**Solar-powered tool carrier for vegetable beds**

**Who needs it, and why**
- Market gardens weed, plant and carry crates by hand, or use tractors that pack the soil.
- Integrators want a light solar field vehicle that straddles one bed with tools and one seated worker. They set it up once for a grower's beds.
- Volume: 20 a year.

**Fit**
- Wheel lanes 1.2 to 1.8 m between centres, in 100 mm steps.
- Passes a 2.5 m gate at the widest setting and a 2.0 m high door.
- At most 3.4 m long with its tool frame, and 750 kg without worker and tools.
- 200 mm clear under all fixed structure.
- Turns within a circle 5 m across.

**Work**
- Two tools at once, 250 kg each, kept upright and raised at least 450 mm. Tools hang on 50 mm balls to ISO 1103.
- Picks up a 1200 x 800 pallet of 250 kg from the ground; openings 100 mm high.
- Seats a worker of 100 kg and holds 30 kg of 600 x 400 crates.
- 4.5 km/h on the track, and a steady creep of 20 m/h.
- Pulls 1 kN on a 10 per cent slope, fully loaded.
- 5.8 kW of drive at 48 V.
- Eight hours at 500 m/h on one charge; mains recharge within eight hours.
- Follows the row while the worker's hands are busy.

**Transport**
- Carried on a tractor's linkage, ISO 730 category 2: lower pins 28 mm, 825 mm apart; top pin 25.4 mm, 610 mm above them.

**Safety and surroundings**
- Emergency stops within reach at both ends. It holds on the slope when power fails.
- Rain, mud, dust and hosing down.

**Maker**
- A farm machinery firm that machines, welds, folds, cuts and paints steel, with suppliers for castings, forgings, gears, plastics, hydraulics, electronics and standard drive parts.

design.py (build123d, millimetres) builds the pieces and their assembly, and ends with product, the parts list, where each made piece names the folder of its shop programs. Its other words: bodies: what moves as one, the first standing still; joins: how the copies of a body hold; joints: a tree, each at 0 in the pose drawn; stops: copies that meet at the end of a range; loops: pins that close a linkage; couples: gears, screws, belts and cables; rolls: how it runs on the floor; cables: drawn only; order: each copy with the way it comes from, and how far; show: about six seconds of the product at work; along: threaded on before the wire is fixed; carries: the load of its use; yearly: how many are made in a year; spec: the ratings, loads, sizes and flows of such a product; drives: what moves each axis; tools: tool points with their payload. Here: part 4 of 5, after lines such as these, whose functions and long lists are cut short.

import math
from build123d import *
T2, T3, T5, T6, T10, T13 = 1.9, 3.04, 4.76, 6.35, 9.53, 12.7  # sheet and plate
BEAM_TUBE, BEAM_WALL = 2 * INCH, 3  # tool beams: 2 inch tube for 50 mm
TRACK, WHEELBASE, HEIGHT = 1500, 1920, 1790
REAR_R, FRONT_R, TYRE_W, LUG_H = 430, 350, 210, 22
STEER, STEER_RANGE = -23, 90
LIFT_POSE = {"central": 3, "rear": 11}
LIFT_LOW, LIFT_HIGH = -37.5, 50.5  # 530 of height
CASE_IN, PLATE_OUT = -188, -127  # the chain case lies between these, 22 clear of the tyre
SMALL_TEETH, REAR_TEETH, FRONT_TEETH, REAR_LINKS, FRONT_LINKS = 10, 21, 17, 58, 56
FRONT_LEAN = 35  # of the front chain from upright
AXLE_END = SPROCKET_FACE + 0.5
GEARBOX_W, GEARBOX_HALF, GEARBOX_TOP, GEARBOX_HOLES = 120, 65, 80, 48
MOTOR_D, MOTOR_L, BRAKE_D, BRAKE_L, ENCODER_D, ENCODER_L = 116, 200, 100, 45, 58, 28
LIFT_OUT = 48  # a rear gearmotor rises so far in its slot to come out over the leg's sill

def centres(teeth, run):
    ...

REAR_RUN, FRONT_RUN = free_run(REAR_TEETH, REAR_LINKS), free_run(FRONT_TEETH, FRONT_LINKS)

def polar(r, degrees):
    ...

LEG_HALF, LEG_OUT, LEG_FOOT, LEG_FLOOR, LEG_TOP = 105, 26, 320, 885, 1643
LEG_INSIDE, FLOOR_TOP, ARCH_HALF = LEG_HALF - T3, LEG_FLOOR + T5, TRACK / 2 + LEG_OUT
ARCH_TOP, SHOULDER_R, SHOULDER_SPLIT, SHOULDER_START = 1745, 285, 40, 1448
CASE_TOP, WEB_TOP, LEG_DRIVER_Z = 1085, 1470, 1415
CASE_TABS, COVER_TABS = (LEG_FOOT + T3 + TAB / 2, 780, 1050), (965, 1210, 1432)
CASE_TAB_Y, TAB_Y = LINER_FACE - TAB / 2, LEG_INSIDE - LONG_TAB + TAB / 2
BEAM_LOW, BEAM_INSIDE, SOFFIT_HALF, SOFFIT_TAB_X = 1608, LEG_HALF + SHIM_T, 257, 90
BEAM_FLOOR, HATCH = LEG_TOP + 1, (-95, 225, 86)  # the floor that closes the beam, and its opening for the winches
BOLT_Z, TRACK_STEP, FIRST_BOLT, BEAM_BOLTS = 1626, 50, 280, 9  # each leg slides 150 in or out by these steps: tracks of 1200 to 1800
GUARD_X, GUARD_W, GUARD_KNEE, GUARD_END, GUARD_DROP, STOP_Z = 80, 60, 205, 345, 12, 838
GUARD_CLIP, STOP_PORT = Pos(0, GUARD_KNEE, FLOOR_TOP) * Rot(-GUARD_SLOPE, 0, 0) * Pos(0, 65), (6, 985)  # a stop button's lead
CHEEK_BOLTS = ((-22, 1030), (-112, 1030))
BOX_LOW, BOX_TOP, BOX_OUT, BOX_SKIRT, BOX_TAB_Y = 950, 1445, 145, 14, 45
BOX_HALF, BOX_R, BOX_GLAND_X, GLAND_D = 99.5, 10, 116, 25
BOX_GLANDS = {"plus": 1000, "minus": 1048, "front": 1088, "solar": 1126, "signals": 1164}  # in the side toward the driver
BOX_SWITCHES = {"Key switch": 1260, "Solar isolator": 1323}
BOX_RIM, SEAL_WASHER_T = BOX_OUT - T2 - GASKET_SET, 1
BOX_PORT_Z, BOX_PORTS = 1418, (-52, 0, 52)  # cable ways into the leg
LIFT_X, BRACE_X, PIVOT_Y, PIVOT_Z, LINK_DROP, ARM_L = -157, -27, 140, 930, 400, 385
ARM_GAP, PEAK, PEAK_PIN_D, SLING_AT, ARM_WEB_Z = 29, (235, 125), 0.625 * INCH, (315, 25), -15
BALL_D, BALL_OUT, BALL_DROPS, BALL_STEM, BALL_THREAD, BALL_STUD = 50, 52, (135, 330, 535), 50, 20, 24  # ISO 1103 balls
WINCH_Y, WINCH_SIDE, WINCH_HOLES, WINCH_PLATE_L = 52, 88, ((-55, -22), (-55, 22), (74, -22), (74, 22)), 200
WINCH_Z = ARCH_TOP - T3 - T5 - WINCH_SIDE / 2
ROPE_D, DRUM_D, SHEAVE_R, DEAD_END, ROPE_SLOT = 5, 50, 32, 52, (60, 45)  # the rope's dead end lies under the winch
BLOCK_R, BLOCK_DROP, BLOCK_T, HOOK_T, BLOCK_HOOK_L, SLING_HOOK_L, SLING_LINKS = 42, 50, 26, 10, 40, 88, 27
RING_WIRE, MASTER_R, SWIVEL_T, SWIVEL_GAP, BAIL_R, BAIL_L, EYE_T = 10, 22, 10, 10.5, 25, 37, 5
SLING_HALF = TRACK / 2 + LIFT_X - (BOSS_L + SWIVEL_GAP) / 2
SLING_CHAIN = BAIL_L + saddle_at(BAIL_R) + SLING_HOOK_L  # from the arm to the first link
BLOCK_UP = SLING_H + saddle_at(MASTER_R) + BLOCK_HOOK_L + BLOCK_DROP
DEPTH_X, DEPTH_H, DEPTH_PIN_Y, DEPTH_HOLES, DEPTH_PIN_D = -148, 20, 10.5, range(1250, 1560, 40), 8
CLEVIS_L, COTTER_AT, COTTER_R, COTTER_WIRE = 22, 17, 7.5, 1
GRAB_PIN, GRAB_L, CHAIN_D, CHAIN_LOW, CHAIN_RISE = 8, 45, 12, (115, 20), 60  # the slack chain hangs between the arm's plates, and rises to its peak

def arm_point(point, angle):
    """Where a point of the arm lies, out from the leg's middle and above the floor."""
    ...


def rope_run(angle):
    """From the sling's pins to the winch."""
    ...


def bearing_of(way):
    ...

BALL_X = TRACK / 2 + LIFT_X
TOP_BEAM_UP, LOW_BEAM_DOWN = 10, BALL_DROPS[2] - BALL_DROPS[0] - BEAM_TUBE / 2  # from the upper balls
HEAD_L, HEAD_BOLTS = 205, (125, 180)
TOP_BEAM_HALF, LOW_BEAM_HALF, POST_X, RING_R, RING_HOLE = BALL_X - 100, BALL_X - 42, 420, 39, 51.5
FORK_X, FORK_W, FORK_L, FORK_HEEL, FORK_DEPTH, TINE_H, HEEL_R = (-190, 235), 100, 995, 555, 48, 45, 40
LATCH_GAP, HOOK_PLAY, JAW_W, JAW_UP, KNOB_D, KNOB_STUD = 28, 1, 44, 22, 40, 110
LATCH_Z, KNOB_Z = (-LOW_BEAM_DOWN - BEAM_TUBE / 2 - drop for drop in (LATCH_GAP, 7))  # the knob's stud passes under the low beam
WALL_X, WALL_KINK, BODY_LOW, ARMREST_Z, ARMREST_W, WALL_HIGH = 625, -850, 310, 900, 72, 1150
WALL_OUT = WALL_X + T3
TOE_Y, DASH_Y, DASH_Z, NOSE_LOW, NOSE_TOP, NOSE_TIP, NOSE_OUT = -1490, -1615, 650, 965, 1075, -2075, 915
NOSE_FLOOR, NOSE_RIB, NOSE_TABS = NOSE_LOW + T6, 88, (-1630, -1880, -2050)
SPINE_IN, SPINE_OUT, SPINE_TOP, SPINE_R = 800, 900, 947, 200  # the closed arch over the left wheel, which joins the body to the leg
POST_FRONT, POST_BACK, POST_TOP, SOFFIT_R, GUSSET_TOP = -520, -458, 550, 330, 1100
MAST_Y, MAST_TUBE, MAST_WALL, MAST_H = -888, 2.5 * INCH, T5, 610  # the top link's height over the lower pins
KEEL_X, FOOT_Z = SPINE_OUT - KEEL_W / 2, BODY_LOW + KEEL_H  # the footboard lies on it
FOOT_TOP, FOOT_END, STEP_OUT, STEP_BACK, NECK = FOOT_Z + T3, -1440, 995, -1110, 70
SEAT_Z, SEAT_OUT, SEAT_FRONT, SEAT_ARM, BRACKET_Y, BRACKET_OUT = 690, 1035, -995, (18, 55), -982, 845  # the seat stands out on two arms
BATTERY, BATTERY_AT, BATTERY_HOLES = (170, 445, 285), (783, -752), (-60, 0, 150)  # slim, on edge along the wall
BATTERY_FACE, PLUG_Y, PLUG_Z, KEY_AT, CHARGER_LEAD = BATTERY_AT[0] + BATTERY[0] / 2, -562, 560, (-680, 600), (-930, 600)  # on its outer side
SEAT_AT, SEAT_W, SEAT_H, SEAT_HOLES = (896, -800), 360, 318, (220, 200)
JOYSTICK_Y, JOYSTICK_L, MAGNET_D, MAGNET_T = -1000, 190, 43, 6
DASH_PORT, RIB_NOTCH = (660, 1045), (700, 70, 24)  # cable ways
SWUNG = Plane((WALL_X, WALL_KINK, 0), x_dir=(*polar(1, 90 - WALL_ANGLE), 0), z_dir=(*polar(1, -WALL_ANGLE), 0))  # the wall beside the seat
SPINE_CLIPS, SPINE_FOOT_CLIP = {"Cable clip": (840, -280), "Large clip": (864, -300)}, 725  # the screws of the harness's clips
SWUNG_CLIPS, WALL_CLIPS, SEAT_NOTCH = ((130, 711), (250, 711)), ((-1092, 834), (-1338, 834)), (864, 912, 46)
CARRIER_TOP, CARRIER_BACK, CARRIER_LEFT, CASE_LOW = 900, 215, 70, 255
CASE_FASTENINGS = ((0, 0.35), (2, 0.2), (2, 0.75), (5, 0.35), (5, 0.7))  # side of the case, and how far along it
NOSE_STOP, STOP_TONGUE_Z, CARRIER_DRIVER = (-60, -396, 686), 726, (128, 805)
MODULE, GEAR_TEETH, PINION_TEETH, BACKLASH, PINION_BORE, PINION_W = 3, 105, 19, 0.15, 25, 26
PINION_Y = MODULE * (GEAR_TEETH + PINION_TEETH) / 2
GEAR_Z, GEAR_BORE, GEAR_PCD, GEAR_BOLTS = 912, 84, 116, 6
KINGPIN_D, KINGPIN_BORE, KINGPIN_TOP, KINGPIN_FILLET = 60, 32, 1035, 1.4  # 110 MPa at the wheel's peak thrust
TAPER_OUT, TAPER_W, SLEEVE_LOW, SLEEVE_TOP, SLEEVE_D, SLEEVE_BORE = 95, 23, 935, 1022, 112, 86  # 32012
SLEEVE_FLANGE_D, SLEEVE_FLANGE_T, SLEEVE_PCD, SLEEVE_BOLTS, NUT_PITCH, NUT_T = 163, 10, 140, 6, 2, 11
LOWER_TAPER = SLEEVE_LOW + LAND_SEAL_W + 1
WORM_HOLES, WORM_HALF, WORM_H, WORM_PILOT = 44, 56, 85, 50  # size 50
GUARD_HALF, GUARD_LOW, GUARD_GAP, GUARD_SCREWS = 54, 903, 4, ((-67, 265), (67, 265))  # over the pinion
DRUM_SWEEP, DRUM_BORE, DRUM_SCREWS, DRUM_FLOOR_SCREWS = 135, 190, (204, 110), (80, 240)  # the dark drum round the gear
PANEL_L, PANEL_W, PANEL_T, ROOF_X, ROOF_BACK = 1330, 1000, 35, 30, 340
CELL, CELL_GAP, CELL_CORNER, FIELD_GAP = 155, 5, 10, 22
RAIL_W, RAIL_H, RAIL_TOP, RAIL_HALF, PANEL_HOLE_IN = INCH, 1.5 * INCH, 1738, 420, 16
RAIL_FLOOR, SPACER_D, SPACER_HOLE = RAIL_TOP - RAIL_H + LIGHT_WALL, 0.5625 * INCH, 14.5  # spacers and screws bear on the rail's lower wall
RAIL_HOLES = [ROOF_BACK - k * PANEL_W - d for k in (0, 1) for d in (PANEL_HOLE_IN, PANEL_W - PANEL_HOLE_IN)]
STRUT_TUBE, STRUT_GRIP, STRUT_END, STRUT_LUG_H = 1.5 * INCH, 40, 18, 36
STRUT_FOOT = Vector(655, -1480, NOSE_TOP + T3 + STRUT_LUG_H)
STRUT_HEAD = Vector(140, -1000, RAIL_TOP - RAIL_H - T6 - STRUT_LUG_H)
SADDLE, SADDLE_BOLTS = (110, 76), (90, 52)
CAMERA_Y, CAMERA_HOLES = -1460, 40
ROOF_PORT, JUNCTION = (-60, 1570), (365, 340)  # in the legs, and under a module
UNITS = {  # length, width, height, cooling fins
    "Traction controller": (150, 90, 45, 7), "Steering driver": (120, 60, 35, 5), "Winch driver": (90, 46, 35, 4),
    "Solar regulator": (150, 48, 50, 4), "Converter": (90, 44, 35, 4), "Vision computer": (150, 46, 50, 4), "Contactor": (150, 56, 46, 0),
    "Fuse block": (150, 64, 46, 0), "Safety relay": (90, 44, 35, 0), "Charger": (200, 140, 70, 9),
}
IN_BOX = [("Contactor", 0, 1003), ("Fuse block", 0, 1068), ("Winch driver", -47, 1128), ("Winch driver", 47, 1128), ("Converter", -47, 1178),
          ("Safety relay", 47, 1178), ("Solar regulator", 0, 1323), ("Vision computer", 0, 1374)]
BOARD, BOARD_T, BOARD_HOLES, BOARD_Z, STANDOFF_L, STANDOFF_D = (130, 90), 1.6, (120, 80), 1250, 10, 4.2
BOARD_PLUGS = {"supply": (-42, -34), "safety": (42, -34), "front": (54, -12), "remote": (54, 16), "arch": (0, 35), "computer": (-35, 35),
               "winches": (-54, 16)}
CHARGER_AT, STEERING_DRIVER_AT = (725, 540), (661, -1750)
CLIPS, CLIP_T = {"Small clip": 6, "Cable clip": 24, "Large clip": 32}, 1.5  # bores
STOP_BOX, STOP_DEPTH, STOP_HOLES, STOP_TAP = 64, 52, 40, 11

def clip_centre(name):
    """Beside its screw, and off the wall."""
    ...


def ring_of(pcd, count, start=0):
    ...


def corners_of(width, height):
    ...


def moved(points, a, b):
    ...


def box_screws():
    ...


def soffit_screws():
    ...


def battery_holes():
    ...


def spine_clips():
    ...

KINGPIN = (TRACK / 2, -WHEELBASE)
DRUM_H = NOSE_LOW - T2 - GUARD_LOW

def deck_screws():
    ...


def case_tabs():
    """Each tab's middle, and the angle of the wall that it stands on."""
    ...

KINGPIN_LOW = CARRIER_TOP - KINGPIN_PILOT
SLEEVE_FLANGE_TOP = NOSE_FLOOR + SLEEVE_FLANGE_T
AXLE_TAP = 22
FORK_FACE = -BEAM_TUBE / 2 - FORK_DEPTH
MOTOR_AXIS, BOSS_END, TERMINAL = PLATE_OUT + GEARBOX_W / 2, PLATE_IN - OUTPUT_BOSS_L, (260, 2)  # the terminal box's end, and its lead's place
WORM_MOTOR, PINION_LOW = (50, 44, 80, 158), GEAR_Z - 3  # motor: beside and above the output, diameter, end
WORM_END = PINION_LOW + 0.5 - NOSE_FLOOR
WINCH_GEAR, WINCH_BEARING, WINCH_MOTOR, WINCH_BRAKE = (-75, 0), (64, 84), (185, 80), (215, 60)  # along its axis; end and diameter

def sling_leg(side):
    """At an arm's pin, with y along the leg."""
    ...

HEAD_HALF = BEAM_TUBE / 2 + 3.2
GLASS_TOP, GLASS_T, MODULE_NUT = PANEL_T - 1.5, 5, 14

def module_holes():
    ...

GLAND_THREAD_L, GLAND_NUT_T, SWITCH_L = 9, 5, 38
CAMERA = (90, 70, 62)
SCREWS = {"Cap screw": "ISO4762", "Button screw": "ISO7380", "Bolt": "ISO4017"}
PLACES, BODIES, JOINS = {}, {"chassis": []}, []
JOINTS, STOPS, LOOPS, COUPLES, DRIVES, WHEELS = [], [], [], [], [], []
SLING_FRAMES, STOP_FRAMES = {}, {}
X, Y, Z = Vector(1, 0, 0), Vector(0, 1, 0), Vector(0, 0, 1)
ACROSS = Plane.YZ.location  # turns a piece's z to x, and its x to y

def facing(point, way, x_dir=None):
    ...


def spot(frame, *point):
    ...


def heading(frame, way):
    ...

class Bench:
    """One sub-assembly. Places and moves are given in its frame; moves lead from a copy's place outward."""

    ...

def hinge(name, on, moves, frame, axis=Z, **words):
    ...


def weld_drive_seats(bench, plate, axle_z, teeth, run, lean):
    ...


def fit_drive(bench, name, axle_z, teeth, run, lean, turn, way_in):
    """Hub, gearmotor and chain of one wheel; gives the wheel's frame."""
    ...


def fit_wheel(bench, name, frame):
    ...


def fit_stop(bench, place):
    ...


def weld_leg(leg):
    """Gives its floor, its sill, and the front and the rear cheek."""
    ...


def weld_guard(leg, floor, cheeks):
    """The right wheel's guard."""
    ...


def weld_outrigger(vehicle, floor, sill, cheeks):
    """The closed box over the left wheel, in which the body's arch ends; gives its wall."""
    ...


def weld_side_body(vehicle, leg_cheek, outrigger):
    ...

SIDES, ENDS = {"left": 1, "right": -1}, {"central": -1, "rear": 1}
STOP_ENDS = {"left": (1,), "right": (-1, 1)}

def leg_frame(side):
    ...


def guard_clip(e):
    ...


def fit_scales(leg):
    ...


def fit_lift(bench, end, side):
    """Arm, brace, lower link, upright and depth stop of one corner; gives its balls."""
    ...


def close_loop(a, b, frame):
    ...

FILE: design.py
def fit_sling(bench, end):
    """Load rings, sling and pulley block. The sling evens out both arms, and its hooks shorten it for another track."""
    e, angle, name = ENDS[end], LIFT_POSE[end], end + " sling"
    pins = arm_point(SLING_AT, angle)
    frame = SLING_FRAMES[end] = Rot(0, 0, 90 - 90 * e) * Pos(0, pins.X, pins.Y) * Rot(bearing_of(rope_run(angle)), 0, 0)
    sling, hooks = bench.at(frame, name), []
    for side, s in SIDES.items():
        out = e * s
        swivel = Bench(f"{end} {side} load ring", frame, name)
        ring = swivel.put("Load ring", sling_leg(-out))
        swivel.put("Ring bush", facing((out * SLING_HALF - SWIVEL_T / 2, 0, 0), X), -X * 20, press=ring)
        sling.take(swivel, -X * out * 30)
        bench.at(frame * Pos(out * (BALL_X - SWIVEL_GAP / 2), 0), f"{end} {side} arm").pin(-X * out)
        hooks.append(sling.copy("Sling hook", sling_leg(-out) * Pos(0, SLING_CHAIN - SLING_HOOK_L) * Rot(0, 90, 0), linked=ring))
    chain = sling.copy("Sling")
    sling.step([chain, *hooks], in_place="opened")
    block = sling.copy("Hoist block", Pos(0, BLOCK_UP))
    sling.step([block, sling.copy("Block hook", Pos(0, BLOCK_UP - BLOCK_DROP - BLOCK_HOOK_L), linked=chain)], in_place="opened")
    hinge(name, end + " right arm", name, frame * Pos(-e * SLING_HALF, 0), X)
    close_loop(name, end + " left arm", frame * Pos(e * SLING_HALF, 0))
    low, high, swing = rope_run(LIFT_LOW), rope_run(LIFT_HIGH), LIFT_HIGH - LIFT_LOW
    wound = 2 * (low.length - high.length) / (math.radians(DRUM_D + ROPE_D) / 2)
    COUPLES.append({"follows": end + " drum", "drive": end + " lift", "ratio": round(wound / swing, 3), "cable": True})
    COUPLES.append({"follows": name, "drive": end + " drum", "ratio": round((bearing_of(high) - bearing_of(low) - swing) / wound, 5), "cable": True})


def build_tool_frame(frame, balls):
    """The vertical two-beam frame with its coupling heads, cut for one track."""
    tool = Bench("tool frame", frame, "rear tool frame")
    posts = tool.many("Frame post", [facing((s * POST_X, 0, (TOP_BEAM_UP - LOW_BEAM_DOWN) / 2), X, Z) for s in (-1, 1)])
    top = tool.put("Top beam", Pos(0, 0, TOP_BEAM_UP), Z * 60, weld=posts)
    low = tool.put("Low beam", Pos(0, 0, -LOW_BEAM_DOWN), -Z * 60, weld=posts)
    for side, s in SIDES.items():
        tool.put("Frame ring", Pos(s * BALL_X, 0, -LOW_BEAM_DOWN - BEAM_TUBE / 2) * Rot(0, 0, 90 - 90 * s), -Z * 30, weld=low)
    sleeves = [facing((s * (BALL_X - x), -BEAM_TUBE / 2, TOP_BEAM_UP), Y) for s in (-1, 1) for x in HEAD_BOLTS]
    tool.many("Beam sleeve", sleeves, Y * 60, weld=top)
    for side, s in SIDES.items():
        tool.put("Coupling head", Pos(s * BALL_X, 0) * Rot(0, 0, 90 + 90 * s), Z * 70, snap=balls[side][0])
        for x in HEAD_BOLTS:
            tool.bolted("Bolt M10x70", (s * (BALL_X - x), HEAD_HALF, TOP_BEAM_UP), Y, 2 * HEAD_HALF)
    return tool


def build_fork(frame, number):
    fork = Bench(f"fork {number}", frame, "rear tool frame")
    blade = fork.put("Fork blade")
    latch = fork.put("Fork latch", Pos(0, 0, LATCH_Z), Y * 30, weld=blade)
    for s in (-1, 1):
        fork.put("Fork cheek", Pos(s * (FORK_W - T5) / 2, 0), X * s * 30, weld=[blade, latch])
    return fork

def build_carrier(frame):
    carrier = Bench("front carrier", frame, "front carrier")
    plate = carrier.put("Carrier plate")
    halves = [carrier.put(p, Location(), -X * 60, weld=plate) for p in ("Case front", "Case back")]
    carrier.put("Carrier flange", Location(), -X * 60, weld=[plate, halves[1]])
    top = carrier.put("Carrier top", Pos(0, 0, CARRIER_TOP), X * 60, weld=plate)
    skin = carrier.put("Head skin", Location(), -Y * 220, weld=[plate, top, *halves])
    for (y, z, turn), (side, _) in zip(case_tabs(), CASE_FASTENINGS):
        carrier.put("Cover tab", facing((CASE_IN + T2, y, z), -X, (0, *polar(1, turn))), -X * 30, weld=halves[side != 2] if side else skin)
    cheek = carrier.put("Head cheek", Location(), X * 30, weld=[top, skin])
    carrier.put("Carrier gusset", Pos(0, CARRIER_BACK), Y * 30, weld=[plate, top, cheek])
    weld_drive_seats(carrier, plate, FRONT_R, FRONT_TEETH, FRONT_RUN, FRONT_LEAN)
    fit_stop(carrier, facing(NOSE_STOP, -Y, X))
    carrier.put("Drum floor", Pos(0, 0, CARRIER_TOP), Z * 30)
    carrier.screws("Button screw M6x10", [(x, y, CARRIER_TOP + T2) for x, y in corners_of(*DRUM_FLOOR_SCREWS)], Z)
    kingpin = carrier.put("Kingpin", Location(), Z * 30)
    for z, way in ((KINGPIN_TOP, Z), (KINGPIN_LOW, -Z)):
        carrier.grommets("Large grommet", [(0, 0, z)], way, kingpin)
    gear = carrier.put("Steering gear", Pos(0, 0, GEAR_Z), Z * 140)
    carrier.screws("Bolt M10x40", [(x, y, GEAR_Z + T13) for x, y in ring_of(GEAR_PCD, GEAR_BOLTS, 30)], Z)
    wheel = fit_drive(carrier, "front", FRONT_R, FRONT_TEETH, FRONT_RUN, FRONT_LEAN, -90, [X * 50, Y * 150, -Z * 130, X * 200])
    carrier.unit("Traction controller", Pos(PLATE_OUT, *CARRIER_DRIVER) * ACROSS, X * 10, -Z * 100, X * 200)
    carrier.put("Case cover", Location(), -X * 30)
    carrier.screws("Button screw M6x10", [(CASE_IN, y, z) for y, z, _ in case_tabs()], -X)
    fit_wheel(Bench(carrier.name, steps=carrier.steps), "front", wheel)
    return carrier, kingpin, gear


def build_beam():
    beam = Bench("beam")
    top = beam.put("Beam top")
    cheeks = [beam.put("Beam cheek", Pos(0, e * (BEAM_INSIDE + T3 / 2)), Y * e * 30, weld=top) for e in (-1, 1)]
    beam.put("Winch plate", Pos(0, 0, ARCH_TOP - T3), -Z * 150, weld=[top, *cheeks])
    ribs = beam.many("Beam rib", [Pos(HATCH[0] - 10, 0), Pos(HATCH[1] + 10, 0)], -Z * 150, weld=[top, *cheeks])
    beam.put("Beam floor", Pos(0, 0, BEAM_FLOOR), -Z * 60, weld=[top, *cheeks, *ribs])
    for x, y in soffit_screws():
        beam.put("Cover tab", facing((x, y, BEAM_LOW + T2), -Z, X), -Z * 30, weld=cheeks[y > 0])
    rails = beam.many("Roof rail", [Pos(ROOF_X + s * RAIL_HALF, 0, RAIL_TOP - RAIL_H / 2) for s in (-1, 1)], -Y * 480, weld=cheeks)
    tie = beam.put("Roof tie", Pos(ROOF_X, STRUT_HEAD.Y, RAIL_TOP - RAIL_H / 2), Z * 60, weld=rails)
    saddle, under = Bench("saddle"), Vector(STRUT_HEAD.X, STRUT_HEAD.Y, RAIL_TOP - RAIL_H - T6)
    saddle.put("Strut lug", strut_lug(STRUT_HEAD, -Z), -Z * 30, weld=saddle.put("Strut saddle", Pos(under), clamp=tie))
    beam.take(saddle, -Z * 30)
    beam.put("Saddle cap", Pos(under.X, under.Y, RAIL_TOP), Z * 30)
    beam.screws("Bolt M8x55", [under + Vector(x, y) for x, y in corners_of(*SADDLE_BOLTS)], -Z)
    for end, e in ENDS.items():
        winch = beam.at(Pos(0, e * WINCH_Y, WINCH_Z))
        drum = winch.copy("Winch drum", Rot(0, 90, 0), body=end + " drum")
        parts = winch.step([winch.copy("Winch"), winch.copy("Winch motor"), drum], -Y * e * 11, -Z * 150)
        winch.screws("Button screw M8x20", [(x, y, ARCH_TOP - WINCH_Z) for x, y in WINCH_HOLES], Z)
        hinge(end + " drum", "chassis", end + " drum", winch.frame, -X * e)
        # The sling's leverage changes with the arms' angle. The ratings are torques at level arms, held by the driver's current limit;
        # peak asks 8 of the hook's 10 kN at the foot of the range
        DRIVES.append({"joint": end + " lift", "by": [parts[0], drum], "rated": 1350, "peak": 1500, "speed": 5, "brake": True})
    return beam


STRUT_WAY = (STRUT_HEAD - STRUT_FOOT).normalized()
STRUT_SIDE = STRUT_WAY.cross(Z).normalized()


def strut_lug(at, up):
    return facing(at + STRUT_SIDE * ((STRUT_GRIP + T6) / 2), up, STRUT_SIDE.cross(Z))


def build_control_box(frame):
    box = Bench("control box", frame)
    back = box.put("Box back")
    front = box.put("Box front", Location(), X * 30, weld=back)
    for s, half in ((-1, front), (1, box.put("Box side", Location(), Y * 30, weld=[back, front]))):
        box.many("Cover tab", [facing((BOX_OUT - T2, y, z), X, Y) for y, z in box_screws() if s * y > 0], X * 30, weld=half)
    box.grommets("Large grommet", [(LEG_OUT, y, BOX_PORT_Z) for y in BOX_PORTS], X, back)
    posts = moved(corners_of(*BOARD_HOLES), 0, BOARD_Z)
    box.many("Standoff", [facing((LEG_OUT - T3, y, z), X) for y, z in posts], -X * 20, press=back)
    for name, *at in IN_BOX:
        box.unit(name, Pos(LEG_OUT, *at) * ACROSS)
    box.put("Control board", Pos(LEG_OUT - T3 + STANDOFF_L, 0, BOARD_Z) * ACROSS, X * 150)
    box.screws("Cap screw M3x6", [(LEG_OUT - T3 + STANDOFF_L + BOARD_T, y, z) for y, z in posts], X)
    for piece, z in [*[("Cable gland", z) for z in BOX_GLANDS.values()], *BOX_SWITCHES.items()]:
        box.put(piece, facing((BOX_GLAND_X, -BOX_HALF, z), -Y, Z), -Y * 50)
        box.put("Gland nut", facing((BOX_GLAND_X, T3 - BOX_HALF, z), Y, Z), Y * 40)
    return box


def sealed_screws(leg, face, places):
    """Screws through the control box's walls, each on a bonded seal."""
    for piece, x in (("Sealing washer", face), ("Button screw M6x10", face + SEAL_WASHER_T)):
        leg.screws(piece, [(x, y, z) for y, z in places], X)


def build_vehicle():
    vehicle, wheels = Bench("vehicle"), {}
    legs = {"left": vehicle.at(leg_frame("left")), "right": Bench("right leg", leg_frame("right"))}
    legs["left"].name = "left leg"
    for side, leg in legs.items():
        floor, sill, cheeks = weld_leg(leg)
        if side == "left":
            weld_side_body(vehicle, cheeks[0], weld_outrigger(vehicle, floor, sill, cheeks))
            for x, z in CHEEK_BOLTS:
                leg.bolted("Bolt M10x20", (x, LEG_HALF, z), Y, T3)
        else:
            weld_guard(leg, floor, cheeks)
        for e, cheek in zip((-1, 1), cheeks):  # a grommet's membrane stays shut where no lead passes
            leg.grommets("Small grommet", [(x, e * LEG_HALF, z) for x, z in (ROOF_PORT, STOP_PORT)], Y * e, cheek)
        fit_scales(leg)
        wheels[side] = fit_drive(leg, side, REAR_R, REAR_TEETH, REAR_RUN, 0, 0, [Z * LIFT_OUT, X * 250])
        leg.unit("Traction controller", Pos(PLATE_OUT, 0, LEG_DRIVER_Z) * ACROSS, X * 90, -Z * 50, X * 200)
        leg.put("Chain cover", Location(), -X * 30)
        leg.screws("Button screw M6x10", [(CASE_IN, s * CASE_TAB_Y, z) for s in (-1, 1) for z in CASE_TABS], -X)
        for e in STOP_ENDS[side]:
            fit_stop(leg, facing((GUARD_X, e * GUARD_END, STOP_Z), Y * e, X))
            leg.clip("Small clip", guard_clip(e))
        cover_screws = [(s * TAB_Y, z) for s in (-1, 1) for z in COVER_TABS]
        if side == "left":
            leg.take(build_control_box(leg.frame), X * 200)
            sealed_screws(leg, LEG_OUT, cover_screws)
        else:
            leg.put("Leg cover", Location(), X * 30)
            leg.screws("Button screw M6x10", [(LEG_OUT, y, z) for y, z in cover_screws], X)
    lid = Bench("box lid", leg_frame("left"))
    lid.put("Lid gasket", Location(), -X * 30, glue=lid.put("Box lid"))
    vehicle.take(lid, X * 40)
    sealed_screws(legs["left"], BOX_OUT, box_screws())

    vehicle.take(build_beam(), Z * 100)
    for side, s in SIDES.items():
        if side == "right":
            vehicle.take(legs[side], -X * 600)
        along = [s * (FIRST_BOLT + k * TRACK_STEP) for k in range(BEAM_BOLTS)]
        for e in (-1, 1):
            vehicle.many("Shim", [facing((x, e * LEG_HALF, BOLT_Z), Y * e, -X * e) for x in along], -Z * 40)
            vehicle.screws("Bolt M12x20", [(x, e * (BEAM_INSIDE + T3), BOLT_Z) for x in along], Y * e)
    vehicle.put("Beam soffit", Pos(0, 0, BEAM_LOW), -Z * 30)
    vehicle.screws("Button screw M6x10", [(x, y, BEAM_LOW) for x, y in soffit_screws()], -Z)

    # steering
    head = vehicle.at(Pos(*KINGPIN))
    worm = head.at(Pos(0, PINION_Y, NOSE_FLOOR))
    mesh = Rot(0, 0, -90 - (0.5 - (90 - STEER) * GEAR_TEETH / 360 % 1) * 360 / PINION_TEETH)
    output = worm.copy("Steering output", mesh, body="steering pinion")
    parts = worm.step([worm.copy("Steering gearbox"), worm.copy("Steering motor"), worm.copy("Steering encoder", Pos(0, 0, WORM_H)), output],
                      Z * 180)
    worm.screws("Cap screw M8x16", [(x, y, -T6) for x, y in corners_of(2 * WORM_HOLES, 2 * WORM_HOLES)], -Z)
    shaft = head.at(Pos(0, PINION_Y, PINION_LOW) * mesh, "steering pinion")
    pinion = shaft.put("Steering pinion", Location(), -Z * 30)
    shaft.screws("Large washer", [(0, 0, 0)], -Z)
    shaft.screws("Button screw M8x12", [(0, 0, -2)], -Z)
    vehicle.unit("Steering driver", Pos(*STEERING_DRIVER_AT, NOSE_FLOOR) * Rot(0, 0, 90))
    tube = Bench("steering sleeve", head.frame)
    sleeve, lower, upper = tube.put("Steering sleeve"), Pos(0, 0, LOWER_TAPER), Pos(0, 0, SLEEVE_TOP) * Rot(180, 0, 0)
    cones = [tube.step([tube.copy("Kingpin bearing cup", place, press=sleeve), tube.copy("Kingpin bearing cone", place, body="front carrier")],
                       way * 40)[1] for place, way in ((lower, -Z), (upper, Z))]
    tube.put("Kingpin seal", Pos(0, 0, SLEEVE_LOW), -Z * 20, press=sleeve)
    head.take(tube, Z * 160)
    for piece, z, way in (("Bolt M10x30", SLEEVE_FLANGE_TOP, Z), ("Nut M10", NOSE_LOW, -Z)):
        head.screws(piece, [(x, y, z) for x, y in ring_of(SLEEVE_PCD, SLEEVE_BOLTS)], way)
    head.put("Pinion guard", Location(), -Z * 80)
    head.screws("Button screw M6x10", [(x, y, NOSE_LOW - T2) for x, y in GUARD_SCREWS], -Z)
    drum = Bench("gear drum", head.frame)
    welded = [drum.put("Drum lid", Pos(0, 0, NOSE_LOW))]
    for turn in (0, 180):
        welded.append(drum.put("Drum skirt", Pos(0, 0, GUARD_LOW + DRUM_H / 2) * Rot(0, turn, 0), -Z * 30, weld=welded[:]))
    head.take(drum, -Z * 80)
    head.screws("Button screw M6x10", [(x, y, NOSE_LOW - T2) for x, y in corners_of(*DRUM_SCREWS)], -Z)
    carrier, kingpin, gear = build_carrier(head.frame * Rot(0, 0, STEER))
    JOINS.append([cones[0], kingpin, "press"])
    head.take(carrier, -Z * 150)
    head.put("Kingpin nut", Pos(0, 0, SLEEVE_TOP), Z * 70, body="front carrier")
    hinge("steering", "chassis", "front carrier", head.frame * Pos(0, 0, SLEEVE_TOP - TAPER_W), range=[-STEER_RANGE - STEER, STEER_RANGE - STEER])
    hinge("steering pinion", "chassis", "steering pinion", worm.frame)
    COUPLES.append({"follows": "steering pinion", "drive": "steering", "ratio": -GEAR_TEETH / PINION_TEETH, "between": [pinion, gear]})
    DRIVES.append({"joint": "steering", "by": [parts[0], output], "rated": 240, "peak": 360, "speed": 25, "brake": True})  # 46 and 69 N m at the worm wheel

    # seat, battery and deck
    for name, place in spine_clips():
        vehicle.clip(name, place)
    vehicle.put("Seat", Pos(*SEAT_AT, SEAT_Z), X * 400)
    vehicle.screws("Button screw M8x16", [(x, y, SEAT_Z - T3) for x, y in moved(corners_of(*SEAT_HOLES), *SEAT_AT)], -Z)
    vehicle.put("Battery", Pos(*BATTERY_AT, FOOT_TOP), X * 400)
    vehicle.screws("Button screw M8x16", [(x, y, FOOT_Z) for x, y in moved(battery_holes(), *BATTERY_AT)], -Z)
    vehicle.unit("Charger", facing((CHARGER_AT[0], BRACKET_Y - T5 / 2, CHARGER_AT[1]), -Y, Z))
    remote = vehicle.at(Pos(WALL_OUT + ARMREST_W / 2, JOYSTICK_Y, ARMREST_Z))
    remote.step([remote.copy("Joystick"), remote.copy("Joystick magnet", magnet="Armrest-1")], Z * 60)
    deck = Bench("deck")
    deck.put("Strut lug", strut_lug(STRUT_FOOT, Z), Z * 30, weld=deck.put("Deck", Pos(0, 0, NOSE_TOP)))
    vehicle.take(deck, Z * 60)
    vehicle.screws("Button screw M6x10", [(x, y, NOSE_TOP + T3) for x, y in deck_screws()], Z)

    # roof
    strut = Bench("roof strut")
    tube = strut.put("Roof strut", facing((STRUT_FOOT + STRUT_HEAD) / 2, STRUT_WAY.cross(STRUT_SIDE), STRUT_WAY))
    strut.many("Strut sleeve", [facing(at - STRUT_SIDE * (STRUT_GRIP / 2), STRUT_SIDE) for at in (STRUT_FOOT, STRUT_HEAD)], STRUT_SIDE * 50,
               weld=tube)
    vehicle.take(strut, -STRUT_SIDE * 60)
    for at in (STRUT_FOOT, STRUT_HEAD):
        vehicle.bolted("Bolt M10x60", at - STRUT_SIDE * (STRUT_GRIP / 2), -STRUT_SIDE, STRUT_GRIP + T6)
    vehicle.put("Camera", Pos(ROOF_X + RAIL_HALF, CAMERA_Y, RAIL_TOP - RAIL_H), -Z * 30)
    vehicle.many("Cap screw M8x12", [Pos(ROOF_X + RAIL_HALF, CAMERA_Y + s * CAMERA_HOLES / 2, RAIL_FLOOR) for s in (-1, 1)], Z * 60)
    posts = [(ROOF_X + s * RAIL_HALF, y) for s in (-1, 1) for y in RAIL_HOLES]
    vehicle.many("Roof spacer", [Pos(x, y, RAIL_FLOOR) for x, y in posts], Z * 50)
    for k in (0.5, 1.5):
        module = vehicle.at(Pos(ROOF_X, ROOF_BACK - k * PANEL_W, HEIGHT - PANEL_T))
        module.step([module.copy("Solar module"), *[module.copy("Cell field", Pos(s * (4 * CELL + 3 * CELL_GAP + FIELD_GAP) / 2, 0, GLASS_TOP))
                for s in (-1, 1)]], Z * 60)
    vehicle.screws("Bolt M8x65", [(x, y, RAIL_TOP - RAIL_H) for x, y in posts], -Z)

    # lifts, wheels and tools
    balls = {(end, side): fit_lift(vehicle, end, side) for end in ENDS for side in ("right", "left")}
    for end in ENDS:
        fit_sling(vehicle, end)
    for side in SIDES:
        fit_wheel(vehicle, side, wheels[side])
    tool = build_tool_frame(TOOL, {side: balls["rear", side] for side in SIDES})
    vehicle.take(tool, Z * 42, Y * 150)
    for number, x in enumerate(FORK_X, 1):
        vehicle.take(build_fork(TOOL * Pos(x, 0), number), Z * 25, -Y * 150)
        clamp = vehicle.at(TOOL * Pos(x, 0, KNOB_Z), "rear tool frame")
        clamp.put("Fork jaw", Pos(0, BEAM_TUBE / 2), Y * 30)
        clamp.put("Star knob", facing((0, FORK_FACE, 0), -Y), -Y * (KNOB_STUD + 5))
    return vehicle.steps


TOOL = Pos(0, PIVOT_Y + polar(ARM_L, LIFT_POSE["rear"])[0] + BALL_OUT, PIVOT_Z + polar(ARM_L, LIFT_POSE["rear"])[1] - BALL_DROPS[0])
ORDER = build_vehicle()

# ================================================================ materials and bought parts
BLUE, MAGENTA, RED, PALE, ZINC, BLACK = "#1d2f66 paint", "#e0239b paint", "#d8232a paint", "#d5dae6 paint", "zinc steel", "black plastic"
S355, S235 = "structural steel S355", "mild steel S235"
MADE = {
    **{n: (S355, BLUE) for n in (
        "Leg cheek", "Leg liner", "Hub pad", "Jack lug", "Leg web", "Leg floor", "Leg sole", "Haunch skin", "Shoulder skin", "Nut bar", "Cover tab",
        "Long tab", "Leg cap", "Leg sill", "Brace rib", "Depth rail", "Chain cover", "Leg cover", "Pivot lug", "Flare", "Guard ledge",
        "Guard strip", "Guard web", "Tail strip", "Tail web", "Outrigger", "Outrigger deck", "Spine cheek", "Post cap", "Mast lug", "Top link arm",
        "Top link bridge", "Beam floor", "Beam cheek", "Beam top", "Winch plate", "Strut saddle", "Saddle cap", "Beam soffit", "Roof rail",
        "Roof tie", "Roof strut", "Strut sleeve", "Strut lug", "Body wall", "Body floor", "Armrest", "Nose cheek", "Nose floor", "Nose rib",
        "Nose plate", "Deck", "Seat bracket", "Seat plate", "Foot rib", "Hitch mast", "Seat arm", "Post sole", "Body post",
        "Body spine", "Hitch lug", "Top link lug", "Carrier plate", "Case front", "Case back", "Case cover", "Head skin",
        "Head cheek", "Carrier top", "Carrier gusset", "Carrier flange", "Keel", "Keel cap", "Step rib", "Dash back", "Beam rib", "Leg shelf",
        "Leg lintel", "Left rear cheek")},
    **{n: (S355, MAGENTA) for n in (
        "Arm plate", "Arm web", "Arm boss", "Peak pin", "Brace tab", "Upright plate", "Upright back", "Ball shelf", "Handle", "Handle ear", "Top beam",
        "Beam sleeve", "Low beam", "Frame post", "Frame ring", "Fork cheek", "Fork blade", "Fork latch", "Fork jaw")},
    **{n: (S235, PALE) for n in ("Box back", "Box front", "Box side", "Box lid")},
    **{n: (S355, "#202022 paint") for n in ("Pinion guard", "Drum lid", "Drum skirt", "Drum floor")},
    **{n: (S355, ZINC) for n in ("Roof spacer", "Hub spacer", "End washer", "Hub housing", "Steering sleeve")},
    "Pivot pin": ("steel C45", ZINC), "Hitch pin": ("steel C45", ZINC), "Wheel flange": (S355, "blackened steel"),
    **{n: ("steel C45", "blackened steel") for n in ("Steering gear", "Steering pinion")},
    **{n: ("alloy steel 42CrMo4", "blackened steel") for n in ("Axle", "Kingpin")},  # from bar that is sold quenched and tempered
    "Scale": ("stainless steel 304", "stainless steel"), "Control board": ("FR4", "green plastic"),
}
PITCHES = {3: 0.5, 4: 0.7, 8: 1.25, 10: 1.5, 20: 2.5, KINGPIN_D: NUT_PITCH}


def tapped(d, points, z, depth, male=False, pitch=None):
    return [{"male": male, "d": d, "pitch": pitch or PITCHES[d], "from": [x, y, z], "to": [x, y, z + depth]} for x, y in points]


def bought(name, finish, grams, material="steel", threads=None):
    return {"bought": name, "finish": finish, "material": material, "grams": grams, **({"threads": threads} if threads else {})}


GEARMOTOR = "bevel gearbox 45:1 with 1 inch hexagon output, brushless motor 48 V 1930 W, spring brake 48 V and encoder"
WORM_UNIT = "worm gearbox size 50, 80:1, 65 N m, with brushless motor 48 V 250 W 1850 rpm, spring brake and multi-turn absolute encoder"
WINCH = ("planetary winch, 5 kN on 5 mm rope of 16 kN, with grooved drum, pressure roller, slack-rope and end switches, brushless motor 48 V 600 W, "
         "spring brake and multi-turn encoder")
BLOCK, SLING = "pulley block 10 kN for 5 mm rope, with rope guard and latched hook", "two-leg chain sling 6x18 grade 80 with shortening hooks"
HUB_BEARING = "ball bearing 6208-2RS C3"
SOLAR, STOP_BUTTON = "solar module 230 W 26 V, 1330 x 1000 x 35", "emergency stop button in IP65 box, two break contacts 24 V 3 A"
REMOTE = "wired joystick remote 12 V with stop button and pot magnet"
REAR_WHEEL, FRONT_WHEEL = "wheel with lugged tyre 7.50-18, six holes on 150", "wheel with lugged tyre 27x8.50-15, six holes on 150"
GLAND_THREAD = tapped(GLAND_D, [(0, 0)], 0, -GLAND_THREAD_L, True, 1.5)
BOUGHT = {
    "Rear tyre": bought(REAR_WHEEL, "black rubber", 21000, "rubber"), "Rear rim": bought(REAR_WHEEL, "#e6eaee paint", 14000),
    "Front tyre": bought(FRONT_WHEEL, "black rubber", 14000, "rubber"), "Front rim": bought(FRONT_WHEEL, "#25282e paint", 10000),
    "Wheel gearbox": bought(GEARMOTOR, "grey paint", 9000, "aluminium", tapped(8, corners_of(2 * GEARBOX_HOLES, 2 * GEARBOX_HOLES), PLATE_OUT, 16)),
    "Gearbox output": bought(GEARMOTOR, "steel", 900, threads=tapped(10, [(0, 0)], AXLE_END, AXLE_TAP)),
    "Wheel motor": bought(GEARMOTOR, "black paint", 8500, "aluminium"), "Wheel brake": bought(GEARMOTOR, ZINC, 1800),
    "Wheel encoder": bought(GEARMOTOR, BLACK, 200, "aluminium"),
    "Motor sprocket": bought(f"sprocket 16B-1, {SMALL_TEETH} hardened teeth, hexagon bore 1 inch", "steel", 550),
    "Rear sprocket": bought(f"sprocket 16B-1, {REAR_TEETH} teeth, hexagon bore 1 1/4 inch", "steel", 2900),
    "Front sprocket": bought(f"sprocket 16B-1, {FRONT_TEETH} teeth, hexagon bore 1 1/4 inch", "steel", 1900),
    "Rear drive chain": bought(f"sealed roller chain ISO 606 16B-1, {REAR_LINKS} links", "blackened steel", 4000),
    "Front drive chain": bought(f"sealed roller chain ISO 606 16B-1, {FRONT_LINKS} links", "blackened steel", 3850),
    "Hub bearing outer": bought(HUB_BEARING, "steel", 250), "Hub bearing inner": bought(HUB_BEARING, "steel", 120),
    "Hub seal": bought("shaft seal 50x80x8 NBR", "black rubber", 40, "rubber NBR"),
    "Kingpin seal": bought("shaft seal 75x95x10 NBR", "black rubber", 45, "rubber NBR"),
    "Kingpin bearing cup": bought("tapered roller bearing 32012", "steel", 200),
    "Kingpin bearing cone": bought("tapered roller bearing 32012", "steel", 390),
    "Kingpin nut": bought("self-locking bearing nut M60x2", "steel", 170, threads=tapped(KINGPIN_D, [(0, 0)], 0, NUT_T)),
    "Steering gearbox": bought(WORM_UNIT, "grey paint", 3500, "aluminium", tapped(8, corners_of(2 * WORM_HOLES, 2 * WORM_HOLES), 0, 14)),
    "Steering motor": bought(WORM_UNIT, "black paint", 2100, "aluminium"), "Steering encoder": bought(WORM_UNIT, BLACK, 100, "aluminium"),
    "Steering output": bought(WORM_UNIT, "steel", 700, threads=tapped(8, [(0, 0)], WORM_END, 16)),
    "Winch": bought(WINCH, "grey paint", 4000, "aluminium", tapped(8, WINCH_HOLES, WINCH_SIDE / 2, -14)),
    "Winch motor": bought(WINCH, "black paint", 3600, "aluminium"), "Winch drum": bought(WINCH, ZINC, 1700),
    "Hoist block": bought(BLOCK, "dark grey paint", 600), "Block hook": bought(BLOCK, RED, 80),
    "Sling": bought(SLING, "dark grey paint", 900), "Sling hook": bought(SLING, RED, 120),
    "Load ring": bought("swivel load ring 10 kN, bore 23", ZINC, 190),
    "Pivot bush": bought("polymer sleeve bush 20x23x40", "grey plastic", 6, "acetal (POM)"),
    "Ring bush": bought("polymer sleeve bush 20x23x10", "grey plastic", 1.5, "acetal (POM)"),
    "Lower link": bought("turnbuckle link 385, eyes 23 x 40", ZINC, 1300),
    "Brace": bought("turnbuckle stabiliser 270, eye 23 x 40 and flat eye 12", ZINC, 950),
    "Grab hook": bought("clevis grab hook 6 grade 80, sold with 0.5 m of chain 6x18 and a connecting link", RED, 60),
    "Friction washer": bought("rubber washer 21 x 26 x 2", "black rubber", 1, "rubber NBR"),
    "Tow ball": bought("tow ball 50 ISO 1103 with M20 stud", "chrome", 740, threads=tapped(20, [(0, 0)], -BALL_STEM, -BALL_STUD, True)),
    "Coupling head": bought("trailer coupling head for 50 ball, with sprung jaw and release lever", ZINC, 1300),
    "Solar module": bought(SOLAR, "white paint", 13000, "aluminium", tapped(8, module_holes(), 0, MODULE_NUT)),
    "Cell field": bought(SOLAR, "#3d5578 paint", 700, "glass"),
    "Seat": bought("tractor pan seat with waterproof cushion", "#202022 plastic", 5000, "PVC", tapped(8, corners_of(*SEAT_HOLES), 0, 14)),
    "Battery": bought("LiFePO4 battery 48 V 100 Ah, 200 A and 300 A for 10 s, with cell protection, thermistors, fuse 250 A, isolator and two fused "
                      "charging sockets", "dark grey paint", 50000, "aluminium", tapped(8, battery_holes(), 0, 14)),
    "Traction controller": bought("brushless motor controller 48 V 50 A, 100 A peak, CAN, brake output, with two stop loops led through its bus and "
                                  "button sockets", "aluminium", 900, "aluminium"),
    "Steering driver": bought("servo driver 48 V 15 A, CAN, brake output, with 100 A and stop loops led through", "aluminium", 400, "aluminium"),
    "Winch driver": bought("brushless motor driver 48 V 20 A, CAN, brake output", "aluminium", 300, "aluminium"),
    "Solar regulator": bought("buck-boost MPPT charge regulator 48 V 10 A", "blue paint", 650, "aluminium"),
    "Converter": bought("DC converter 48 V to 12 V 10 A", "aluminium", 350, "aluminium"),
    "Vision computer": bought("fanless vision computer 12 V 15 W", "black paint", 550, "aluminium"),
    "Contactor": bought("pair of contactors in series, 48 V 300 A, coils 12 V with varistors, mirror contacts and precharge", BLACK, 1100, "PBT-GF30"),
    "Safety relay": bought("safety relay 12 V, two pulsed channels, force-guided outputs, contactor feedback and monitored reset",
                           "#f0c31c plastic", 180, "PA6"),
    "Key switch": bought("key switch 60 V 5 A IP65: off, on and reset", "chrome", 70, "zinc", GLAND_THREAD),
    "Solar isolator": bought("two-pole rotary isolator 100 V 16 A DC, IP65", "#d8232a plastic", 40, "PA6", GLAND_THREAD),
    "Fuse block": bought("fuse block 58 V with minus bar, fuses 3 x 100 A and 2 x 25 A switched, 5 A live", BLACK, 600, "PBT-GF30"),
    "Charger": bought("sealed battery charger 48 V 25 A, double insulated, with fused mains inlet", "aluminium", 3200, "aluminium"),
    "Stop box": bought(STOP_BUTTON, "#f0c31c plastic", 150, "PC", tapped(4, [(s * STOP_HOLES / 2, 0) for s in (-1, 1)], 0, STOP_TAP)),
    "Stop head": bought(STOP_BUTTON, "#d8232a plastic", 25, "PC"),
    "Joystick": bought(REMOTE, "light grey plastic", 550, "ASA"), "Joystick magnet": bought(REMOTE, "steel", 50, "neodymium magnet"),
    "Small grommet": bought("push-in cable grommet for a 12 hole", "black rubber", 1, "rubber EPDM"),
    "Large grommet": bought("push-in cable grommet for a 32 hole", "black rubber", 4, "rubber EPDM"),
    "Large washer": bought("shaft end washer 8.4 x 32 x 2", ZINC, 12),
    "Cable gland": bought("cable gland M25x1.5 IP68, with an insert for its cables", BLACK, 15, "PA6", GLAND_THREAD),
    "Gland nut": bought("lock nut M25x1.5 for a cable gland", BLACK, 3, "PA6", tapped(GLAND_D, [(0, 0)], 0, GLAND_NUT_T, pitch=1.5)),
    **{n: bought(f"rubber-lined P-clip {bore}", "stainless steel", 4 + bore // 3) for n, bore in CLIPS.items()},
    "Lid gasket": bought("self-adhesive EPDM foam strip 5 x 3", "black rubber", 4, "foam"),
    "Sealing washer": bought("bonded seal M6, 6.7 x 11 x 1", ZINC, 0.4),
    "Shim": bought("slotted shim 35 x 30 x 0.5", "stainless steel", 3),
    "Clevis pin": bought(f"clevis pin {DEPTH_PIN_D} x {CLEVIS_L} with head and cross hole", ZINC, 12),
    "Ring cotter": bought(f"ring cotter {COTTER_WIRE} x {2 * COTTER_R + COTTER_WIRE:g}, stainless", "stainless steel", 0.4, "stainless steel"),
    "Star knob": bought(f"star knob DIN 6336 {KNOB_D} with steel stud M10x{KNOB_STUD}", BLACK, 85, threads=tapped(10, [(0, 0)], 0, -KNOB_STUD, True)),
    "Camera": bought("2D and 3D camera 12 V 5 W, IP65", "black paint", 450, "aluminium",
                     tapped(8, [(0, s * CAMERA_HOLES / 2) for s in (-1, 1)], 0, -16)),
    "Standoff": {"bought": f"STANDOFF M3x{STANDOFF_L}"}, "Washer M12": {"bought": "ISO7089 M12"}, "Nut M10": {"bought": "ISO7040 M10"},
    "Nut M12": {"bought": "ISO7040 M12"}, "Nut M20": {"bought": "ISO7040 M20"},
    **{n: {"bought": f"{SCREWS[n.rsplit(' ', 1)[0]]} {n.rsplit(' ', 1)[1]}"} for n in PLACES if n.rsplit(" ", 1)[0] in SCREWS},
}


# ================================================================ ropes and cables
def lead(d, corners, frame=Location(), body="chassis"):
    """Points and headings of a cable along corners, which it rounds at three diameters."""
    corners = [Vector(c) for c in corners]
    ways = [(b - a).normalized() for a, b in zip(corners, corners[1:])]
    points = [(corners[0], ways[0])]
    for corner, a, b in zip(corners[1:], ways, ways[1:]):
        back = BEND * d * math.tan(math.radians(a.get_angle(b)) / 2)
        points += [(corner - a * back, a), (corner + b * back, b)]
    return [[body, spot(frame, *p), heading(frame, way)] for p, way in [*points, (corners[-1], ways[-1])]]


def cable(d, corners, frame=Location(), body="chassis", then=(), finish="black rubber"):
    return {"d": d, "finish": finish, "through": [*lead(d, corners, frame, body), *then]}


def abreast(corners, side, a, b=0):
    """The corners of one cable of a bundle."""
    corners = [Vector(c) for c in corners]
    ways = [(q - p).normalized() for p, q in zip(corners, corners[1:])]
    off = side * a + ways[0].cross(side) * b
    found = [corners[0] + off]
    for corner, u, v in zip(corners[1:], ways, [*ways[1:], ways[-1]]):
        mitre = off - u * (off.dot(u + v) / u.dot(u + v))
        found.append(corner + mitre)
        off = mitre - v * mitre.dot(v)
    return [tuple(p) for p in found]


def rope(end):
    """From the drum's inner side round the block's sheave to the eye under the winch."""
    e, frame, lean = ENDS[end], SLING_FRAMES[end], bearing_of(rope_run(LIFT_POSE[end]))
    y, z = polar((DRUM_D + ROPE_D) / 2, lean + 90)
    block = [[end + " sling", spot(frame, e * polar(SHEAVE_R, a)[0], BLOCK_UP + polar(SHEAVE_R, a)[1]),
              heading(frame, Vector(e * polar(1, a - 90)[0], polar(1, a - 90)[1]))] for a in range(0, -181, -45)]
    return {"d": ROPE_D, "finish": "steel", "through": [[end + " drum", [SHEAVE_R, e * (WINCH_Y + y), WINCH_Z + z], heading(frame, -Y)], *block,
                                                        ["chassis", [-SHEAVE_R, e * WINCH_Y, WINCH_Z - DEAD_END], heading(frame, Y)]]}


def stop_chain(end, side):
    (hook, root), body = STOP_FRAMES[end, side], f"{end} {side} arm"
    arm, way = root * Rot(LIFT_POSE[end], 0, 0), Vector(0, *polar(1, CHAIN_RISE))
    return {"d": CHAIN_D, "finish": "dark grey paint",
            "through": [["chassis", spot(hook, 0, GRAB_L + 8), heading(hook, Y)], [body, spot(arm, 0, *CHAIN_LOW), heading(arm, Y)],
                        [body, spot(arm, *(Vector(0, *PEAK) - way * PEAK_PIN_D / 2)), heading(arm, way)]]}


BEND, MAIN, PHASES, HYBRID, FEED, BUS, CAMERA_LEAD, SIGNAL = 3.1, 14, 13, 12, 9, 8, 6, 5  # bend radius in diameters; outer diameters
PAIR = ((-5, "red rubber"), (5, "black rubber"))  # the two single cores of a feed
LEFT, CARRIER = leg_frame("left"), Pos(*KINGPIN) * Rot(0, 0, STEER)
CONTROLLER_FACE, DRIVER_TOP = PLATE_OUT + UNITS["Traction controller"][2], NOSE_FLOOR + UNITS["Steering driver"][2]
SOCKETS = {"supply": (-48, -2), "in": (-52, 28), "out": (20, 28), "motor": (50, -20), "brake": (-50, -33), "encoder": (-22, -33), "stops": (10, -33)}
BEAM_LANE, RIB_LANE, WALL_LANE, LEG_LANE = BEAM_LOW + 16, NOSE_TOP - 12, 730, -25
JUNCTION_LOW, GLAND_END = HEIGHT - PANEL_T + GLASS_TOP - GLASS_T - 20, -BOX_HALF - 21


def in_leg(side, corners):
    return [spot(leg_frame(side), *c) for c in corners]


def socket(name, out, middle=(0, LEG_DRIVER_Z), beside_it=0):
    """From a socket of a wheel's controller straight out."""
    y, z = SOCKETS[name]
    return [(x, middle[0] + y + beside_it, middle[1] + z) for x in (CONTROLLER_FACE, out)]


def tap(name, y, z, out):
    """From a unit in the control box straight out; y from the box's middle and z from the unit's middle height."""
    return [(x, y, z + next(at for n, _, at in IN_BOX if n == name)) for x in (LEG_OUT + UNITS[name][2], out)]


def plug(name, out):
    """From a socket of the control board straight out."""
    y, z = BOARD_PLUGS[name]
    return [(x, y, BOARD_Z + z) for x in (LEG_OUT - T3 + STANDOFF_L + BOARD_T, out)]


def from_switch(name, x, z, y):
    return [(BOX_GLAND_X + x, at, BOX_SWITCHES[name] + z) for at in (SWITCH_L - BOX_HALF, y)]


def into_leg(out, port, y, z):
    """Through a grommet of the box's back."""
    return [(x, BOX_PORTS[port] + y, BOX_PORT_Z + z) for x in (out, LEG_LANE)]


def up_the_leg(side, y, x=LEG_LANE):
    """From the leg's outer half into its tongue."""
    return in_leg(side, [(x, SIDES[side] * y, 1545), (x - 85, SIDES[side] * y, BEAM_LANE)])


def box_leads():
    switch = lambda name, x, z, unit, y, dz: [*from_switch(name, x, z, y), *tap(unit, y, dz, BOX_GLAND_X + x)[::-1]]
    join = lambda a, b: [*a, *b[::-1]]
    return [
        cable(MAIN, join(tap("Contactor", 52, -3, BOX_GLAND_X), tap("Fuse block", -22, -20, BOX_GLAND_X)), LEFT, finish="red rubber"),
        cable(SIGNAL, join(tap("Contactor", -20, 15, 90), tap("Fuse block", 0, -22, 90)), LEFT, finish="red rubber"),
        *[cable(d, corners, LEFT) for d, corners in (
            (SIGNAL, switch("Key switch", -6, 0, "Fuse block", -12, 0)), (SIGNAL, switch("Key switch", 0, -6, "Converter", -24, -10)),
            (SIGNAL, switch("Key switch", 6, 0, "Safety relay", 24, 10)),
            (BUS, join(from_switch("Solar isolator", -5, 0, -20), tap("Solar regulator", -20, 0, 0)[:1])),
            (SIGNAL, join(plug("supply", 80), tap("Converter", -46, 0, 80))), (BUS, join(plug("safety", 88), tap("Safety relay", 44, -14, 88))),
            (SIGNAL, join(tap("Converter", -66, 0, 94), tap("Vision computer", -20, -10, 94))),
            (SIGNAL, join(plug("computer", 100), tap("Vision computer", -40, -10, 100))),
            (BUS, join(tap("Safety relay", 68, 0, 100), tap("Contactor", 28, 12, 100))),
            (SIGNAL, join(plug("winches", 86), tap("Winch driver", -26, 12, 86))),
            (SIGNAL, join(tap("Winch driver", -26, -12, 80), tap("Winch driver", 26, -12, 80))),
            (BUS, join(tap("Fuse block", 20, -22, 98), tap("Winch driver", -70, 0, 98))),
            (BUS, join(tap("Fuse block", 40, -22, 106), tap("Winch driver", 70, 0, 106))))],
    ]

def arch_leads():
    """To both rear wheels' controllers and both winches."""
    across = lambda y, x=LEG_LANE: [*up_the_leg("left", y, x), *up_the_leg("right", y, x)[::-1]]
    leads = [cable(BUS, [*plug("arch", 84), *into_leg(84, 0, -5, 5)[:1], (0, BOX_PORTS[0] - 5, BOX_PORT_Z + 5), *socket("in", -45)[::-1]], LEFT),
             cable(BUS, [*in_leg("left", socket("out", -45)), *across(SOCKETS["out"][0], -45), *in_leg("right", socket("in", -45)[::-1])])]
    for y, finish in PAIR:
        leads += [cable(FEED, [*tap("Fuse block", 4 + y, 20, 128), (128, BOX_PORTS[0] + y, BOX_PORT_Z - 5), socket("supply", 0, beside_it=y)[0]], LEFT,
                        finish=finish),
                  cable(FEED, [*in_leg("left", [*tap("Fuse block", 32 + y, 20, 128), *into_leg(128, 1, y, -5)]), *across(y),
                               *in_leg("right", socket("supply", LEG_LANE, beside_it=-y)[::-1])], finish=finish)]
    for e in ENDS.values():
        under = (sum(WINCH_MOTOR[:1] + WINCH_BRAKE[:1]) / 2, e * WINCH_Y)
        leads.append(cable(HYBRID, [*in_leg("left", [*tap("Winch driver", e * 47, 0, 105 + 6 * e), *into_leg(105 + 6 * e, 2, 6.3 * e, 0)]),
                                    *up_the_leg("left", e * WINCH_Y), (*under, BEAM_LANE), (*under, WINCH_Z - WINCH_BRAKE[1] / 2)]))
    return leads


def rear_drive_leads(side):
    gearbox, frame = REAR_R + centres(REAR_TEETH, REAR_RUN), leg_frame(side)
    brake = gearbox + GEARBOX_TOP + MOTOR_L + BRAKE_L
    drops = ((PHASES, [*socket("motor", TERMINAL[1]), (TERMINAL[1], 0, brake), (TERMINAL[1], 0, gearbox + TERMINAL[0])]),
             (SIGNAL, [*socket("brake", -55), (-55, -40, brake)]), (SIGNAL, [*socket("encoder", -55), (-55, -10, brake + ENCODER_L)]))
    (x, z), end = STOP_PORT, GUARD_END + STOP_DEPTH / 2
    clip = lambda e, along: spot(guard_clip(e), e * along, *clip_centre("Small clip"))
    stop = lambda e: [*socket("stops", -35, beside_it=8 * e), (x, e * 66, 1330), (x, e * 80, z), (x, e * 128, z), clip(e, -100), clip(e, 30),
                      (GUARD_X, e * end, FLOOR_TOP + 6), (GUARD_X, e * end, STOP_Z + STOP_BOX / 2)]
    return [cable(d, corners, frame) for d, corners in drops] + [cable(SIGNAL, stop(e), frame) for e in STOP_ENDS[side]]


def front_drive_leads():
    y, z = polar(centres(FRONT_TEETH, FRONT_RUN), 90 + FRONT_LEAN)
    brake, low = y + GEARBOX_TOP + MOTOR_L + BRAKE_L, CARRIER_DRIVER[1] + SOCKETS["stops"][1]
    runs = ((PHASES, [*socket("motor", TERMINAL[1], CARRIER_DRIVER), (TERMINAL[1], y + TERMINAL[0], FRONT_R + z)]),
            (SIGNAL, [*socket("brake", -30, CARRIER_DRIVER), (-30, brake, low)]),
            (SIGNAL, [*socket("encoder", -55, CARRIER_DRIVER), (-55, brake + ENCODER_L, FRONT_R + z - 8)]),
            (SIGNAL, [*socket("stops", 40, CARRIER_DRIVER, 8), (40, -240, low), (40, -280, NOSE_STOP[2] + 20), (NOSE_STOP[0], -320, NOSE_STOP[2]),
                      NOSE_STOP]))
    return [cable(d, corners, CARRIER, "front carrier") for d, corners in runs]


def through_kingpin(d, start, off, end, finish="black rubber"):
    """It twists in the kingpin's bore as the wheel steers."""
    top = spot(CARRIER, *off, RIB_LANE)
    below = lead(d, [(*off, CARRIER_TOP), (*off, CARRIER_TOP - 30), *end[::-1]], CARRIER, "front carrier")
    return cable(d, [(*start, DRIVER_TOP), (*start, RIB_LANE), top, (*top[:2], KINGPIN_TOP - 10)], then=below, finish=finish)


def out_of_box(start, gland, x=0, z=0):
    """From a unit, through a gland, toward the arch."""
    at = lambda y: (BOX_GLAND_X + x, y, BOX_GLANDS[gland] + z)
    return in_leg("left", [*start, at(GLAND_END - 40)] if start[-1][2] == at(0)[2] else [*start, at(-62), at(GLAND_END - 40)])


def battery_leads():
    """Down the back of the arch, in two clips, to the plug on the battery's side."""
    (side, height), (x, y), steps = clip_centre("Large clip"), SPINE_CLIPS["Large clip"], 4
    reach = (SPINE_R + height) / math.cos(math.pi / 4 / steps)
    arch = [Vector(POST_FRONT + SPINE_R, SPINE_TOP - SPINE_R) + Vector(*polar(reach, 90 + 90 * (k + 0.5) / steps)) for k in range(steps)]
    run = [(x + side, y + 45, SPINE_TOP + height), *[(x + side, p.X, p.Y) for p in arch], (x + side, POST_FRONT - height, SEAT_Z - 25),
           (x + side, PLUG_Y, PLUG_Z + 30), (x + side, PLUG_Y, PLUG_Z)]
    (lead_y, lead_z), ahead, out = CHARGER_LEAD, BRACKET_Y - UNITS["Charger"][2] / 2, BATTERY_FACE + 30
    return [
        cable(MAIN, [*out_of_box(tap("Contactor", -45, -3, BOX_GLAND_X), "plus"), *abreast(run, X, 7.5, -4)], finish="red rubber"),
        cable(MAIN, [*out_of_box(tap("Fuse block", -45, -20, BOX_GLAND_X), "minus"), *abreast(run, X, -7.5, -4)]),
        cable(FEED, [*out_of_box([*tap("Solar regulator", 10, 0, BOX_GLAND_X), (BOX_GLAND_X, 10, BOX_GLANDS["solar"])], "solar"), *abreast(run, X, 0, 6)]),
        cable(BUS, [(CHARGER_AT[0] + UNITS["Charger"][1] / 2, ahead, lead_z), (out, ahead, lead_z), (out, lead_y, lead_z), (BATTERY_FACE + 2, lead_y, lead_z)]),
    ]


def body_leads():
    """Off the arch, along the wall in four clips and round the mast, to the remote and the nose."""
    (side, height), (x, y) = clip_centre("Cable clip"), SPINE_CLIPS["Cable clip"]
    on_wall = lambda along: tuple(SWUNG.from_local_coords((along, WALL_LANE, T3 + height)))
    high, past_mast = WALL_CLIPS[0][1] - side, WALL_OUT + MAST_TUBE + 12
    run = [(x - side, y + 40, SPINE_TOP + height), (x - side, y - 35, SPINE_TOP + height), (SPINE_IN - 45, y - 110, SPINE_TOP + height),
           on_wall(300), on_wall(100), (past_mast, MAST_Y + 60, WALL_LANE), (past_mast, MAST_Y - 60, WALL_LANE), (WALL_OUT + height, -1040, high),
           (WALL_OUT + height, -1400, high), (DASH_PORT[0], -1510, DASH_PORT[1]), (DASH_PORT[0], DASH_Y - 20, DASH_PORT[1])]
    x, y = STEERING_DRIVER_AT
    to_driver = lambda a, b, last: [(x + a, y + b, last[2]), (x + a, y + b, DRIVER_TOP)]
    leads, remote = [], (WALL_OUT + ARMREST_W / 2, ARMREST_Z + 22)
    for a, finish in PAIR:
        way = abreast(run, X, a, -5)
        leads.append(cable(FEED, [*out_of_box(tap("Fuse block", -45 + 2 * a, 20 + 0.9 * a, BOX_GLAND_X), "front", z=0.9 * a), *way,
                                  *to_driver(way[-1][0] - x, 38 + a, way[-1])], finish=finish))
    low = lambda name, a, y: [*plug(name, BOX_GLAND_X + a), (BOX_GLAND_X + a, y, BOX_GLANDS["signals"])]
    way = abreast(run, X, -5, 5)
    return [*leads, cable(BUS, [*out_of_box(low("front", -4.5, 40), "signals", -4.5), *way, *to_driver(way[-1][0] - x, 16, way[-1])]),
            cable(BUS, [*out_of_box(low("remote", 4.5, 60), "signals", 4.5), *abreast(run, X, 5, 5)[:5], (remote[0], -825, remote[1]),
                        (remote[0], JOYSTICK_Y + JOYSTICK_L / 2, remote[1])])]


def nose_leads():
    (x, y), worm_y, motor_z = STEERING_DRIVER_AT, KINGPIN[1] + PINION_Y, NOSE_FLOOR + WORM_MOTOR[1]
    ahead, encoder = worm_y - WORM_HALF - 18, NOSE_FLOOR + WORM_H + 7
    return [
        cable(BUS, [(x + 16, y - 2, DRIVER_TOP), (x + 16, y - 2, 1036), (x + 16, ahead, 1036), (850, ahead, motor_z),
                    (850, worm_y + WORM_MOTOR[0] - WORM_MOTOR[2] / 2, motor_z)]),
        cable(SIGNAL, [(x + 20, worm_y, DRIVER_TOP), (x + 20, worm_y, encoder), (KINGPIN[0] - 22, worm_y, encoder)]),
        *[through_kingpin(FEED, (x + 10 + a, y - 38 - a / 2), (5, a), socket("supply", 5, CARRIER_DRIVER, a), finish) for a, finish in PAIR],
        through_kingpin(BUS, (x - 12, y - 38), (-6, 0), socket("in", -6, CARRIER_DRIVER)),
    ]


def roof_leads():
    box_x, rear_box, front_box = ROOF_X + JUNCTION[0], *(ROOF_BACK - k * PANEL_W + JUNCTION[1] for k in (0.5, 1.5))
    (x, z), camera_x, under = ROOF_PORT, ROOF_X + RAIL_HALF, RAIL_TOP - RAIL_H - 14
    down = lambda e, y, out: [(x, e * 160, z), (x, e * 60, z), (LEG_LANE + 14, y, z - 60), (LEG_LANE + 14, y, BOX_PORT_Z + 5), (out, y, BOX_PORT_Z + 5)]
    return [
        cable(SIGNAL, [(box_x + 20, y, z) for y, z in ((front_box + 35, 1773), (front_box + 55, 1773), (front_box + 90, 1750), (rear_box - 90, 1750),
                (rear_box - 55, 1773), (rear_box - 35, 1773))]),
        cable(BUS, [(box_x, rear_box, JUNCTION_LOW), (box_x, rear_box, under - 30),
                    *in_leg("left", [*down(1, 5, BOX_GLAND_X + 5), *from_switch("Solar isolator", 5, 0, 5)[::-1]])]),
        cable(CAMERA_LEAD, [(camera_x, CAMERA_Y + CAMERA[1] / 2, under), (camera_x, -220, under),
                            *in_leg("left", [*down(-1, -5, 98), *tap("Vision computer", 10, -10, 98)[::-1]])]),
    ]
